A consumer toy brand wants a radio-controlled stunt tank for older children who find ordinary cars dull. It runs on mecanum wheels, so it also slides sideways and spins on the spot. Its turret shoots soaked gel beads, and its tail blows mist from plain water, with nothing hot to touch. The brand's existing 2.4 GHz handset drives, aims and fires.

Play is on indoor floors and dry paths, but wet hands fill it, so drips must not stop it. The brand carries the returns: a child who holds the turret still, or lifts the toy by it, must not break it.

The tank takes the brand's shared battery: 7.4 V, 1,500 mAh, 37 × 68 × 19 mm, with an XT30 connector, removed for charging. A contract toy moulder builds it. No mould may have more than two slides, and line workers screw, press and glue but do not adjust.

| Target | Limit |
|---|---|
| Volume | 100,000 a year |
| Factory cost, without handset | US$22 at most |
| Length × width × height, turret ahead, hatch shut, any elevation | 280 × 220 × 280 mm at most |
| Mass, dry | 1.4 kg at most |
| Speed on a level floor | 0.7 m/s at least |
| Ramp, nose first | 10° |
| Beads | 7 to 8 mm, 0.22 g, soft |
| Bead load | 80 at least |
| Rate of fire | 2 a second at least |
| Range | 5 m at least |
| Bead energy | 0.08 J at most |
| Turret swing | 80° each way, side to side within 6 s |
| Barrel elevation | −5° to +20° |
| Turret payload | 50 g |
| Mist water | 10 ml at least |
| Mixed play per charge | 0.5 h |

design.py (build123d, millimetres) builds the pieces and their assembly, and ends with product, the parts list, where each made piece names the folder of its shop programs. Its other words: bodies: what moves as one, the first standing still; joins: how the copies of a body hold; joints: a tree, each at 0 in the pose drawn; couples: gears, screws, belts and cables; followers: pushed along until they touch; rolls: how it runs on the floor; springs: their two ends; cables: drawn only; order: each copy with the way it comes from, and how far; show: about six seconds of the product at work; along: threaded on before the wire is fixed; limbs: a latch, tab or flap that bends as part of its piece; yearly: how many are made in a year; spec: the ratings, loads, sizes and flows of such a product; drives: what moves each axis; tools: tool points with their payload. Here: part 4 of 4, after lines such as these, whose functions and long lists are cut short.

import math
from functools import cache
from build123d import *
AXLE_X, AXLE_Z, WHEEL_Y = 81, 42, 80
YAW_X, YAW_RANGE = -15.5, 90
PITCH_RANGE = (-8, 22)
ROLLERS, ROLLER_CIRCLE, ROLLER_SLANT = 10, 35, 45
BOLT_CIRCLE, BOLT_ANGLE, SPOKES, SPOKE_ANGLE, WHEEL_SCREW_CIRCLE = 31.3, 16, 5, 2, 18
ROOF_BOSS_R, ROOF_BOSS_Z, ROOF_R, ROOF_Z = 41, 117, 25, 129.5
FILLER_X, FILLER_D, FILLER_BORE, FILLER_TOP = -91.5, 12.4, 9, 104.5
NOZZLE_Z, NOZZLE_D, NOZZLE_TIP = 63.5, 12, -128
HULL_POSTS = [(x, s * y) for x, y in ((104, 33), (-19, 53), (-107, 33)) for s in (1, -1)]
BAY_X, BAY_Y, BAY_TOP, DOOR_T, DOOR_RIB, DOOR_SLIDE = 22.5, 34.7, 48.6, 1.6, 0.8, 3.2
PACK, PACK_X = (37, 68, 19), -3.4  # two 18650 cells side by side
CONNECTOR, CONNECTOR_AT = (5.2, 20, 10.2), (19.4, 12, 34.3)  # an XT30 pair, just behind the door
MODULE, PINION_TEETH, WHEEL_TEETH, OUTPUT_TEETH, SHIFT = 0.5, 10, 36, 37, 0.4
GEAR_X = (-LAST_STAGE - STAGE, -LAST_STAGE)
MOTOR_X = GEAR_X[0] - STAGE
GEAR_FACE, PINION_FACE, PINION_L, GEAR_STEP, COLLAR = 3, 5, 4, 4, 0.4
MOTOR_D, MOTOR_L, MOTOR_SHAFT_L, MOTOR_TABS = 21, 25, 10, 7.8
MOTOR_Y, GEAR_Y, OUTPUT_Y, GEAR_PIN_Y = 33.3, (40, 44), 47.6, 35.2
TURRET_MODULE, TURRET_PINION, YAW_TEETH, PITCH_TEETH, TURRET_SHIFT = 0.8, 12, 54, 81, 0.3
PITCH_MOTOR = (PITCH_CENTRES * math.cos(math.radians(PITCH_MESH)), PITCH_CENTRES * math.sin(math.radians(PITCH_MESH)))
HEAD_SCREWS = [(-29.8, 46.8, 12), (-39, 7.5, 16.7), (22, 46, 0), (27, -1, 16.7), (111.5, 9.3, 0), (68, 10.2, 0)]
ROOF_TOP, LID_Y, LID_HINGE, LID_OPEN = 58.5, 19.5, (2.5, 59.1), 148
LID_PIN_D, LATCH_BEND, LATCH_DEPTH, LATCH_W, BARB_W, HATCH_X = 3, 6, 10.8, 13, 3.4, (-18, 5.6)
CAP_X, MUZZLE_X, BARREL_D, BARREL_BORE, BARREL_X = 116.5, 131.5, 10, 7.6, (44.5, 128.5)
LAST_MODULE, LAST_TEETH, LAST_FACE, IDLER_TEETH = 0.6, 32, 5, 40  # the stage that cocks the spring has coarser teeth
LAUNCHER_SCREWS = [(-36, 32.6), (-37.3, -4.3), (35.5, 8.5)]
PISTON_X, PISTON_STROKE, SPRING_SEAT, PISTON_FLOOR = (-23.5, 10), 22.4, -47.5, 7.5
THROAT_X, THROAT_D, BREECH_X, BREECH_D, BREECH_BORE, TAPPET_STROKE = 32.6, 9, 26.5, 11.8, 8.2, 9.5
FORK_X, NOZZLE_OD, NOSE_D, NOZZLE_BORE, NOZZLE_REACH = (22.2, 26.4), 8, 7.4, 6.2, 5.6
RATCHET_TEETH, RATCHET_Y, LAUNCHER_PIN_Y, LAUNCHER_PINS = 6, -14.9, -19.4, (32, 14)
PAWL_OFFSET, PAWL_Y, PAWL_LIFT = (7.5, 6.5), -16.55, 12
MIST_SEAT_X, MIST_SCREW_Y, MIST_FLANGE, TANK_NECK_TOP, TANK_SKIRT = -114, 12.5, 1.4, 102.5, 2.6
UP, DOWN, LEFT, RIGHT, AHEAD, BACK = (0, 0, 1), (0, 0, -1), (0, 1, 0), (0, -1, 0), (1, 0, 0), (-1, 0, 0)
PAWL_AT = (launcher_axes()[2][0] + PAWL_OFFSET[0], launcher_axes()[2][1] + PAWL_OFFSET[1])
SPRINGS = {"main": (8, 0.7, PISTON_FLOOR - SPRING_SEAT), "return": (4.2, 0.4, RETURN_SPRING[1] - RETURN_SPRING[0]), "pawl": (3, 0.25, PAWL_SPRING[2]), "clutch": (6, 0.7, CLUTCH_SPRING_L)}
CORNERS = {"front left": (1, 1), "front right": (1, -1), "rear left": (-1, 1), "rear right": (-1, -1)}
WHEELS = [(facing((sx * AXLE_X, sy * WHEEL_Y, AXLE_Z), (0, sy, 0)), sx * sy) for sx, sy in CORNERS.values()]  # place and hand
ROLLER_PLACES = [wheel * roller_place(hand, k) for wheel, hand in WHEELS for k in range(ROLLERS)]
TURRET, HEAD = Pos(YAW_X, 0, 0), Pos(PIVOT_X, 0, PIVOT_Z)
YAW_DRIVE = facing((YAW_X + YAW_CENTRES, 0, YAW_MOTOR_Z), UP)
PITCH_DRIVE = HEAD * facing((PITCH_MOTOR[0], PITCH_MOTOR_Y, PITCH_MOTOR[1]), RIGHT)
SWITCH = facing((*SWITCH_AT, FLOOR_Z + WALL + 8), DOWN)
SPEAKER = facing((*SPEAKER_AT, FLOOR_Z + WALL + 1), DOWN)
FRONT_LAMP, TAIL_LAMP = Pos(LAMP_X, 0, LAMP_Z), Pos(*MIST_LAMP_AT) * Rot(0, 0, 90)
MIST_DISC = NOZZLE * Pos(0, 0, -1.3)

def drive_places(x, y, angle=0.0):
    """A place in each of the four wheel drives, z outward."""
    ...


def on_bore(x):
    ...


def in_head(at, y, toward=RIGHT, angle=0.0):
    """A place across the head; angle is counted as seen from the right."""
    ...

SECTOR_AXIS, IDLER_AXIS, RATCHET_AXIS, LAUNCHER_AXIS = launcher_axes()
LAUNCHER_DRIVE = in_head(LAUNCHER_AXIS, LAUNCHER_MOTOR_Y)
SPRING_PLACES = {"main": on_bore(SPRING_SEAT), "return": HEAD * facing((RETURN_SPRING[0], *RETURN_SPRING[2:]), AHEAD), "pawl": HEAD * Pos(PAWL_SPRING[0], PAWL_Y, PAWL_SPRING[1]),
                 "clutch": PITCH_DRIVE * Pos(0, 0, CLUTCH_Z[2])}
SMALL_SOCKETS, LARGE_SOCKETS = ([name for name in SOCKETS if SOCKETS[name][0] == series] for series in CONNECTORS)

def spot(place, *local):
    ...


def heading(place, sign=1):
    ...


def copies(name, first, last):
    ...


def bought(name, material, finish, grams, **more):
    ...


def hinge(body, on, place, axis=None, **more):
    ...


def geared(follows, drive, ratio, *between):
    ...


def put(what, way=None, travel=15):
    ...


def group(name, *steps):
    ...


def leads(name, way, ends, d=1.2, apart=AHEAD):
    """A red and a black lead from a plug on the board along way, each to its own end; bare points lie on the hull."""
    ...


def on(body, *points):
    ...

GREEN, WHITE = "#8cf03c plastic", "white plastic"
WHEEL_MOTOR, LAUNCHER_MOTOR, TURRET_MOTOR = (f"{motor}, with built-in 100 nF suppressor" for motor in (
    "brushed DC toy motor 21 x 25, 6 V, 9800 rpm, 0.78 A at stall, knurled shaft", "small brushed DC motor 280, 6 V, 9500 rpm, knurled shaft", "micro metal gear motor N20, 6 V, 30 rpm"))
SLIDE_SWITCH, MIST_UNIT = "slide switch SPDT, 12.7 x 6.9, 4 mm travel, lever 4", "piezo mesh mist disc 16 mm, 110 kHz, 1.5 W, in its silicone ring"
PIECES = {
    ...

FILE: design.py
    "Turret motor shaft": bought(TURRET_MOTOR, "steel", "steel", 1.5),
    "Switch": bought(SLIDE_SWITCH, "zinc steel", "zinc steel", 1.54), "Switch lever": bought(SLIDE_SWITCH, "pom", "black plastic", 0.3),
    "Speaker": bought("mylar speaker, 20 mm, 8 ohm, 0.5 W", "zinc steel", "zinc steel", 2.5),
    "Battery": bought("lithium-ion pack 2 x 18650, 7.4 V 1500 mAh, 10 A, with protection board and thermistor", "lithium-ion cells in shrink sleeve", "blue plastic", 90),
    "Aerial": bought("insulated copper wire, 0.6 mm, 31 long", "copper", "white plastic", 0.1), "Battery connector": bought("XT30 two-pin plug and receptacle on leads, 15 A", "PA6", "yellow plastic", 2),
    "Small socket": bought("JST PH header B2B-PH-K, 2 A", "PA6", WHITE, 0.1), "Small plug": bought("JST PH plug PHR-2, 2 A", "PA6", WHITE, 0.1),
    "Large socket": bought("JST VH header B2P-VH, 10 A", "PA6", WHITE, 0.5), "Large plug": bought("JST VH plug VHR-2N, 10 A", "PA6", WHITE, 0.6),
    "Mist disc": bought(MIST_UNIT, "stainless steel 316", "steel", 0.6), "Mist ring": bought(MIST_UNIT, "silicone", "white", 0.25), "Wick": bought("humidifier wick 5 x 20", "felt", "white", 0.1),
}

BODIES = {
    "hull": ["Tub-1"], "switch": ["Switch lever-1"], "yaw rotor": ["Turret motor shaft-1", "Turret pinion-1"], "pitch rotor": ["Turret motor shaft-2", "Clutch hub-1", "Clutch pinion-1"],
    "turret": ["Neck-1", "Yaw retainer-1", "Yaw gear-1", "Cradle left-1", "Cradle right-1", "Turret motor-2", "Clutch spring-1", *(copy for name in ("Retainer screw", "Cradle screw", "Pivot disc", "Disc screw") for copy in copies(name, 1, 2))],
    "head": ["Head left-1", "Head right-1", "Hopper-1", "Muzzle cap-1", "Barrel-1", "Breech-1", "Breech rubber-1", "Launcher left-1", "Launcher right-1", "Launcher motor-1", "Ratchet pin-1", "Cylinder-1", "Cylinder head-1",
             "Nozzle ring-1", "Spring guide-1", "Main spring-1", "Return spring-1", "Pawl spring-1", *copies("Head screw", 1, len(HEAD_SCREWS)), *copies("Launcher screw", 1, len(LAUNCHER_SCREWS)), *copies("Launcher pin", 1, 2)],
    "lid": ["Lid-1"], "sector": ["Sector gear-1"], "launcher gear": ["Launcher gear-1"], "ratchet": ["Ratchet gear-1"], "launcher rotor": ["Launcher motor shaft-1", "Launcher pinion-1"],
    "pawl": ["Pawl-1"], "piston": ["Piston-1", "Piston ring-1"], "tappet": ["Tappet-1", "Air nozzle-1"],
}
# The tank's lid is welded ultrasonically; speaker, switch and lamps are set in hot-melt glue.
JOINS = [["Speaker-1", "Tub-1", "glue"], ["Switch-1", "Tub-1", "glue"], ["Front lamp-1", "Body-1", "glue"], ["Tail lamp-1", "Tail nozzle-1", "glue"], ["Aerial-1", "Board-1", "solder"],
         ["Tank lid-1", "Tank-1", "weld"], ["Wick-1", "Tank-1", "press"], ["Door insert-1", "Tub-1", "press"], ["Screw keeper-1", "Door screw-1", "press"],
         ["Muzzle cap-1", "Head left-1", "glue"], ["Muzzle cap-1", "Head right-1", "glue"], ["Barrel-1", "Breech-1", "press"], ["Cylinder head-1", "Cylinder-1", "press"],
         ["Launcher pinion-1", "Launcher motor shaft-1", "press"], ["Turret pinion-1", "Turret motor shaft-1", "press"], ["Clutch hub-1", "Turret motor shaft-2", "press"]]
for size, names in (("Small", SMALL_SOCKETS), ("Large", LARGE_SOCKETS)):  # the plugs hold by their friction lock or latch, and pull out again
    JOINS += [join for n in range(1, len(names) + 1) for join in ([f"{size} socket-{n}", "Board-1", "solder"], [f"{size} plug-{n}", f"{size} socket-{n}", "press"])]

JOINTS = [
    {**hinge("turret", "hull", TURRET * Pos(0, 0, ROOF_Z), range=[-YAW_RANGE, YAW_RANGE]), "name": "yaw"}, {**hinge("head", "turret", HEAD, RIGHT, range=list(PITCH_RANGE)), "name": "pitch"},
    hinge("yaw rotor", "hull", YAW_DRIVE), hinge("pitch rotor", "turret", PITCH_DRIVE),
    hinge("lid", "head", in_head(LID_HINGE, 0, LEFT), range=[0, LID_OPEN], holds_by=["Lid-1", "Head left-1"], after={"latch": LATCH_BEND}),
    hinge("sector", "head", in_head(SECTOR_AXIS, 0)), hinge("launcher gear", "head", in_head(IDLER_AXIS, RATCHET_Y + GEAR_STEP)), hinge("ratchet", "head", in_head(RATCHET_AXIS, RATCHET_Y)),
    hinge("launcher rotor", "head", LAUNCHER_DRIVE), hinge("pawl", "head", in_head(PAWL_AT, PAWL_Y, LEFT), range=[0, PAWL_LIFT]),
    {"name": "piston", "type": "slide", "on": "head", "moves": "piston", "at": spot(on_bore(0), 0, 0, 0), "axis": list(BACK), "range": [0, PISTON_STROKE]},
    {"name": "tappet", "type": "slide", "on": "head", "moves": "tappet", "at": spot(on_bore(FORK_X[0]), 0, 0, 0), "axis": list(BACK), "range": [0, TAPPET_STROKE]},
    {"name": "switch", "type": "slide", "on": "hull", "moves": "switch", "at": spot(SWITCH, 0, 0, 8), "axis": list(AHEAD), "range": [0, 4], "holds_by": ["Switch lever-1", "Switch-1"]},
]
REDUCTION = WHEEL_TEETH / PINION_TEETH
COUPLES = [geared("yaw rotor", "yaw", YAW_TEETH / TURRET_PINION, "Turret pinion-1", "Yaw gear-1"), geared("pitch rotor", "pitch", PITCH_TEETH / TURRET_PINION, "Clutch pinion-1", "Head right-1"),
           geared("launcher gear", "sector", LAST_TEETH / PINION_TEETH, "Launcher gear-1", "Sector gear-1"), geared("ratchet", "launcher gear", IDLER_TEETH / PINION_TEETH, "Ratchet gear-1", "Launcher gear-1"),
           geared("launcher rotor", "ratchet", REDUCTION, "Launcher pinion-1", "Ratchet gear-1")]
# Three spur stages pass 70% of a motor's torque, one stage 90%. The peaks of yaw and pitch are the torques at which their clutches slip.
# The speeds are those without load. The sector needs 0.12 N m at full draw and 0.064 N m as the root mean square over a turn.
DRIVES = [{"joint": "yaw", "by": ["Turret motor-1", "Turret motor shaft-1"], "rated": 0.12, "peak": 0.15, "speed": 40},
          {"joint": "pitch", "by": ["Turret motor-2", "Turret motor shaft-2"], "rated": 0.22, "peak": 0.25, "speed": 26},
          {"joint": "sector", "by": ["Launcher motor-1", "Launcher motor shaft-1"], "rated": 0.064, "peak": 0.41, "speed": 1200}]
TYRES, WHEEL_STEPS, TRAIN_STEPS, TRAINS = [], [], [], {1: [], -1: []}

for n, ((corner, (sx, sy)), (wheel, hand)) in enumerate(zip(CORNERS.items(), WHEELS), 1):
    outer, inner = (f"{name} plate {'A' if hand > 0 else 'B'}-{(n + 1) // 2}" for name in ("Outer", "Inner"))
    rollers, plate_screws, outward, inward = range(ROLLERS * (n - 1) + 1, ROLLERS * n + 1), copies("Plate screw", SPOKES * (n - 1) + 1, SPOKES * n), (0, sy, 0), (0, -sy, 0)
    hub, second, first, rotor = (f"{corner} {name}" for name in ("wheel", "second gear", "first gear", "rotor"))
    BODIES |= {hub: [outer, inner, f"Axle-{n}", f"Output gear-{n}", f"Hub screw-{n}", *plate_screws, *(f"Roller pin-{k}" for k in rollers)],
               second: [f"Second gear-{n}"], first: [f"First gear-{n}"], rotor: [f"Wheel motor shaft-{n}", f"Wheel pinion-{n}"],
               **{f"roller {k}": [f"Roller core-{k}", f"Roller sleeve-{k}"] for k in rollers}}
    JOINS += [[f"Output gear-{n}", f"Axle-{n}", "press"], [f"Wheel pinion-{n}", f"Wheel motor shaft-{n}", "press"],
              *[[f"Roller sleeve-{k}", f"Roller core-{k}", "overmould"] for k in rollers]]
    JOINTS += [hinge(hub, "hull", wheel, LEFT), *[hinge(name, "hull", drive_places(x, y)[n - 1], LEFT) for name, x, y in ((second, GEAR_X[1], GEAR_Y[1]), (first, GEAR_X[0], GEAR_Y[0]), (rotor, MOTOR_X, MOTOR_Y))],
               *[hinge(f"roller {k}", hub, ROLLER_PLACES[k - 1]) for k in rollers]]
    COUPLES += [geared(second, hub, OUTPUT_TEETH / PINION_TEETH, f"Second gear-{n}", f"Output gear-{n}"), geared(first, second, REDUCTION, f"First gear-{n}", f"Second gear-{n}"),
                geared(rotor, first, REDUCTION, f"Wheel pinion-{n}", f"First gear-{n}")]
    DRIVES.append({"joint": hub, "by": [f"Wheel motor-{n}", f"Wheel motor shaft-{n}"], "rated": 0.029, "peak": 0.13, "speed": 1220})
    TYRES.append([hub, *(f"Roller sleeve-{k}" for k in rollers)])
    TRAIN_STEPS += [group(f"{corner} motor", put([f"Wheel motor-{n}", f"Wheel motor shaft-{n}"]), put(f"Wheel pinion-{n}", outward, 6)),
                    group(first, put(f"Gear pin-{n}"), put(f"First gear-{n}", inward)), group(second, put(f"Gear pin-{n + 4}"), put(f"Second gear-{n}", outward)),
                    group(f"{corner} axle", put(f"Axle-{n}"), put(f"Output gear-{n}", inward, 22)),
                    group(f"{corner} train", put(f"@{corner} motor"), *[put(f"@{name}", outward, 25) for name in (first, second, f"{corner} axle")])]
    TRAINS[sx].append(put(f"@{corner} train", UP, 25))
    WHEEL_STEPS += [group(f"roller {k}", put(f"Roller core-{k}"), put(f"Roller sleeve-{k}", heading(ROLLER_PLACES[k - 1]), 32), put(f"Roller pin-{k}", heading(ROLLER_PLACES[k - 1]), 36)) for k in rollers]
    WHEEL_STEPS.append(group(hub, put(inner), *[put(f"@roller {k}", heading(ROLLER_PLACES[k - 1]), 50) for k in rollers], put(outer, outward, 30), put(plate_screws, inward, 20)))

ORDER = [
    *TRAIN_STEPS, *WHEEL_STEPS,
    *[group(name, put(f"Axle case-{2 - sx}"), *TRAINS[sx], put(f"Axle case-{3 - sx}", UP, 25), put(f"Case screw-{2 - sx}", UP), put(f"Case screw-{3 - sx}", DOWN)) for name, sx in (("front drive", 1), ("rear drive", -1))],
    group("piston", put("Piston-1"), put("Piston ring-1", AHEAD, 6)),
    group("cylinder head", put("Cylinder head-1"), put("Nozzle ring-1", AHEAD, 4)),
    group("breech", put("Breech-1"), put("Breech rubber-1", AHEAD, 14), put("Barrel-1", AHEAD, 8)),
    group("air pump", put("Cylinder-1"), put("@cylinder head", AHEAD, 6), put("@piston", BACK, 30), put("Air nozzle-1", AHEAD, 8), put("@breech", AHEAD)),
    group("launcher motor", put(["Launcher motor-1", "Launcher motor shaft-1"]), put("Launcher pinion-1", RIGHT, 6)),
    group("launcher", put("Launcher right-1"), put(["Ratchet pin-1", *copies("Launcher pin", 1, 2)], LEFT, 25), *[put(f"{name}-1", LEFT, 35) for name in ("Pawl", "Pawl spring", "Ratchet gear", "Launcher gear", "Sector gear")],
          put("@air pump", LEFT, 25), put("Tappet-1", LEFT, 15), put("Launcher left-1", LEFT, 35), put(copies("Launcher screw", 1, len(LAUNCHER_SCREWS)), RIGHT, 30),
          put("Main spring-1", BACK, 60), {**put("Spring guide-1", BACK, 32), "turn": {"at": spot(on_bore(SPRING_SEAT), 0, 0, 0), "axis": list(AHEAD), "angle": 90}},
          put("Return spring-1", LEFT, 8), put("@launcher motor", LEFT, 35), put("Hopper-1", UP)),
    # the right shell lies open side up, so that the motor stays in its pocket until the left shell keeps it
    group("head", put("Head right-1"), put("@launcher", LEFT, 60), put("Lid-1", LEFT, 45), put("Head left-1", LEFT, 60), put(copies("Head screw", 1, len(HEAD_SCREWS)), RIGHT, 60), put("Muzzle cap-1", AHEAD, 20)),
    group("pitch motor", put(["Turret motor-2", "Turret motor shaft-2"]), put("Clutch hub-1", RIGHT, 10), put("Clutch pinion-1", RIGHT, 10)),
    group("turret", put("Cradle left-1"), put("@pitch motor", RIGHT, 35), put("@head", RIGHT, 80), {"put": ["Neck-1"], "path": [[0, -4.5, 0], [0, 0, -12]]}, put("Clutch spring-1", RIGHT, 35),
          put("Cradle right-1", RIGHT, 60), put(copies("Cradle screw", 1, 2), RIGHT, 60),
          put("Pivot disc-1", LEFT), put("Disc screw-1", LEFT, 20), put("Pivot disc-2", RIGHT), put("Disc screw-2", RIGHT, 20)),
    group("nozzle", put("Tail nozzle-1"), put("Tail lamp-1", DOWN, 8)),
    group("mist unit", put("Tank-1"), put("Tank lid-1", UP, 5), put("Wick-1", BACK, 25), put(["Mist disc-1", "Mist ring-1"], BACK, 6), put("@nozzle", BACK, 10), put(copies("Nozzle screw", 1, 2), BACK),
          put("Filler ring-1", UP, 10)),
    group("yaw clutch", put("Yaw retainer-1"), put("Yaw gear-1", UP, 8)),
    group("yaw drive", put(["Turret motor-1", "Turret motor shaft-1"]), put("Yaw bracket-1", UP), put(copies("Motor screw", 1, 2), UP), put("Turret pinion-1", UP, 10)),
    group("upper hull", put("Body-1"), put("Front lamp-1", DOWN, 55), put("@mist unit", DOWN, 55), put(copies("Tank screw", 1, 2), DOWN, 45), put("@turret", UP, 20), put("@yaw clutch", DOWN, 75),
          put(copies("Retainer screw", 1, 2), DOWN, 80), put("@yaw drive", DOWN, 75), put(copies("Bracket screw", 1, 2), DOWN, 75)),
    group("board", put("Board-1"), put(copies("Small socket", 1, len(SMALL_SOCKETS)) + copies("Large socket", 1, len(LARGE_SOCKETS)) + ["Aerial-1"], UP, 5)),
    group("door", put("Battery door-1"), put("Screw keeper-1", UP, 5)),
    put("Tub-1"), put("Door insert-1", DOWN), put("Speaker-1", UP, 40), put(["Switch-1", "Switch lever-1"], UP, 42), put("@front drive", UP, 40), put("@rear drive", UP, 40), put(copies("Mount screw", 1, 8), UP, 35),
    put("@board", UP), put(copies("Board screw", 1, 4), UP, 20),
    # the six leads of the upper hull have service loops, and are plugged in while it is held 80 above the tub
    put(copies("Small plug", 1, len(SMALL_SOCKETS)) + copies("Large plug", 1, len(LARGE_SOCKETS)), UP),
    put("@upper hull", UP, 30), put(copies("Hull screw", 1, len(HULL_POSTS)), DOWN, 45),
    *[step for n, (corner, (sx, sy)) in enumerate(CORNERS.items(), 1) for step in (put(f"@{corner} wheel", (0, sy, 0), 20), put(f"Hub screw-{n}", (0, sy, 0), 32))],
    # the pack is plugged together outside the bay, and the connector stowed first
    put("Battery connector-1", DOWN, 25), put("Battery-1", DOWN, 25), {"put": ["@door"], "path": [[0, -DOOR_SLIDE, 0], [0, 0, -8]]}, put("Door screw-1", DOWN),
]

# Supply: the pack gives 7.4 V and 10 A through the battery connector (XT30, 15 A) to J1 (VH, 10 A), an 8 A fuse, and Q1, which the slide switch on J2 turns on.
# Motor rail, 7.4 V, pulsed to 6 V, 6.8 A with every motor stalled: the four wheel motors (0.78 A at stall) on MOSFET bridges with gate drivers U8 to U11, and the yaw and pitch motors (0.4 A) on U6, each by a PH plug (2 A);
# the launcher motor (2.7 A) on Q2 by a VH plug; the mist disc (0.2 A) on Q3, its gate driver and two coils; the speaker on Q4.
# Each wheel and the launcher has a resettable fuse in its lead, which opens when the motor stays stalled; the controller also reads the launcher's current, and stops it at a jam.
# Logic rail, 3.3 V and 0.1 A from U1: controller U2, radio U3 and both lamps. There are no brakes and no encoders; the switch cuts all drives.
# The six leads of the upper hull lie in service loops, long enough to lift it by 80. The battery connector comes out of the bay with the pack.
CONNECTOR_X, CONNECTOR_Y, CONNECTOR_Z = CONNECTOR_AT
MOTORS_X, ASLANT = AXLE_X + MOTOR_X, (1, 0, 1)
CABLES = [
    *[cable for corner, (sx, sy) in CORNERS.items() for cable in leads(corner, [(sx * 42, sy * 11, 74), (sx * 48, sy * 6, 68), (sx * 49, sy * 3, 57)],
      [[(sx * (MOTORS_X + s * 6), sy * 3, 49), (sx * (MOTORS_X + s * MOTOR_TABS), sy * 3.8, AXLE_Z + 1)] for s in (-sx, sx)])],
    *leads("yaw", [(11, 36, 77), (14, 52, 75), (23, 57, 73), (31, 50, 75), (31, 28, 79), (28, 9, 77), (19, 0, 73)], [[spot(YAW_DRIVE, 0, y, -32), spot(YAW_DRIVE, 0, y, -27)] for y in (-4, 4)], apart=UP),
    *leads("pitch", [(-3, 27, 79), (-20, 22, 82), (-45, 21, 84), (-60, 18, 85), (-63, 9, 87), (-50, 5, 90), (-23, 4, 93), (YAW_X + 2, 2, 104), (YAW_X + 2, 1, 118),
                     *on("turret", (10, 1, -40), (10.3, 2.5, -33), (10.5, 7, -29.8), (10.5, 14, -29.7), (11, 23, -29), (13.5, 27.5, -26.8))],
           [on("turret", (16.5, 28 + x / 6, -26.3), (PITCH_MOTOR[0] + x - 2.5, 28.3, -26 + x / 4), (PITCH_MOTOR[0] + x, 28, PITCH_MOTOR[1] + 0.9)) for x in (-4, 4)], apart=ASLANT),
    *leads("launcher", [(-13, -26, 81), (-30, -22, 83), (-50, -21, 84), (-66, -18, 85), (-69, -9, 87), (-55, -5, 90), (-27, -4, 93), (YAW_X - 2, -2, 104), (YAW_X - 2, 0, 118),
                        *on("turret", (5.7, 1, -40), (5.5, 2.5, -33), (5, 7, -29.6), (4.5, 14, -29.6), (3.5, 25, -29.5)), *on("head", (2, 32.5, -20), (4, 33, -13))],
           [on("head", (LAUNCHER_AXIS[0] + x, 32, -8), (LAUNCHER_AXIS[0] + x, 29, LAUNCHER_AXIS[1])) for x in (-8, 8)], 1.5, ASLANT),
    *leads("speaker", [(-9, 37, 74), (-7, 46, 68), (-2, 54, 48)], [[spot(SPEAKER, x, -6.2, -8), spot(SPEAKER, x, -6.2, -3.3)] for x in (-1, 1)]),
    *leads("switch", [(0, -37, 74), (0, -46, 68), (1, -52, 52)], [[spot(SWITCH, x, 0, -8), spot(SWITCH, x, 0, -3.2)] for x in (0, 4.7)]),
    *leads("front lamp", [(42, 24, 77), (62, 24, 78), (84, 21, 78), (93, 10, 78), (84, 0, 79), (58, 0, 82)], [[spot(FRONT_LAMP, x, 0, -9), spot(FRONT_LAMP, x, 0, -4)] for x in (1.27, -1.27)], apart=UP),
    *leads("tail lamp", [(-44, 25, 75), (-54, 42, 75), (-70, 46, 72), (-86, 34, 64), (-100, 22, 55), (-109, 14, 50), (-110.5, 6, 47.5)],
           [[spot(TAIL_LAMP, x, -3, -6), spot(TAIL_LAMP, x, 0, -4)] for x in (1.27, -1.27)], apart=UP),
    *leads("mist", [(-44, -25, 75), (-53, -44, 76), (-69, -49, 76), (-82, -33, 75), (-104, -22, 74), (-112, -11, 78)], [[spot(MIST_DISC, x, 14, 0.6), spot(MIST_DISC, x, 10, 0.8), spot(MIST_DISC, x, 6, 0.75)] for x in (0.5, -0.5)], 0.8, UP),
    *leads("battery", [(30, -35, 78), (29.5, -41, 71), (28, -41, 59), (26, -33, 53.5), (20, -23, 53.5), (18.7, -21, 48), (18.7, -25, 43.5), (18.7, -31, 40.5), (18.7, -31, 34.5), (18.7, -24, 32), (19, -12, 33)],
           [[(CONNECTOR_X, CONNECTOR_Y - 15, CONNECTOR_Z + z), (CONNECTOR_X, CONNECTOR_Y - CONNECTOR[1] / 2, CONNECTOR_Z + z)] for z in (-2.5, 2.5)], 1.6),
    *[{"d": 1.6, "finish": f"{colour} plastic", "through": [["hull", list(p)] for p in (
        (CONNECTOR_X, CONNECTOR_Y + CONNECTOR[1] / 2, CONNECTOR_Z + 2.5 * s), (CONNECTOR_X + s, CONNECTOR_Y + 15, CONNECTOR_Z + 1.5 * s), (CONNECTOR_X + s, 31.5, 40.5),
        (CONNECTOR_X + s, 26, 45.5), (CONNECTOR_X + s, 5, 45.5), (CONNECTOR_X + s, -7, 44), (PACK_X + PACK[0] / 2, -12 - 1.5 * s, 39))]} for colour, s in (("red", -1), ("black", 1))],
]

product = {
    "name": "Mecanum stunt tank with gel bead turret",
    "yearly": 100000,
    "pieces": PIECES, "bodies": BODIES, "joins": JOINS, "joints": JOINTS, "couples": COUPLES, "drives": DRIVES, "order": ORDER, "cables": CABLES,
    "followers": [{"joint": joint, "between": [f"{joint.title()}-1", driver], "toward": -1} for joint, driver in (("piston", "Sector gear-1"), ("tappet", "Sector gear-1"), ("pawl", "Ratchet gear-1"))],
    # no finger presses the latch: the catch cams it aside as the lid is pulled or pushed shut
    "limbs": [{"name": "latch", "of": "Lid-1", "box": [[-27.5, -LATCH_W / 2 - 0.2, -LATCH_DEPTH - 2.2], [-24.8, LATCH_W / 2 + 0.2, -0.4]], "at": spot(HEAD, LID_HINGE[0] - 25.6, 0, LID_HINGE[1] - 0.4), "axis": list(RIGHT), "range": [0, LATCH_BEND]}],
    "springs": [{"copy": f"{name.title()} spring-1", "from": [ends[0], spot(SPRING_PLACES[name], 0, 0, 0)], "to": [ends[1], spot(SPRING_PLACES[name], 0, 0, SPRINGS[name][2])]}
                for name, ends in (("main", ("head", "piston")), ("return", ("head", "tappet")), ("pawl", ("pawl", "head")), ("clutch", ("pitch rotor", "turret")))],
    "rolls": {"along": list(AHEAD), "wheels": TYRES},  # it also runs sideways and turns on the spot
    "tools": [{"on": "Hopper-1", "at": spot(HEAD, -5, 0, 45), "payload_kg": 0.05},  # what the turret is rated to carry; a full hopper of wet beads weighs 0.02
              {"on": "Muzzle cap-1", "at": spot(on_bore(MUZZLE_X), 0, 0, 0), "payload_kg": 0.0002}],  # one bead
    "show": [{"light": True, "move": {"roll": 150}, "seconds": 1.2}, {"move": {"yaw": -60, "pitch": PITCH_RANGE[1]}, "seconds": 1.2}, {"move": {"sector": 720}, "seconds": 1, "steady": True},
             {"move": {"yaw": 60, "pitch": PITCH_RANGE[0]}, "seconds": 1.4}, {"move": {"sector": 1440}, "seconds": 1, "steady": True}, {"move": {"roll": 0, "yaw": 0, "pitch": 0}, "seconds": 1.2}],
    "spec": {"grams": 1100, "volts": 7.4, "run_hours": 0.5,
             "flows": [{"of": "air", "bar": 0.5, "in": spot(on_bore(PISTON_X[1] + 1), 0, 0, 0), "out": spot(on_bore(MUZZLE_X - 1), 0, 0, 0), "bore": 2.8},
                       {"of": "water", "bar": 0, "in": [FILLER_X, 0, FILLER_TOP - 1], "out": [MIST_SEAT_X + 23, 0, NOZZLE_Z], "bore": 5}]},  # from there it goes on through the wick and the disc's mesh
}
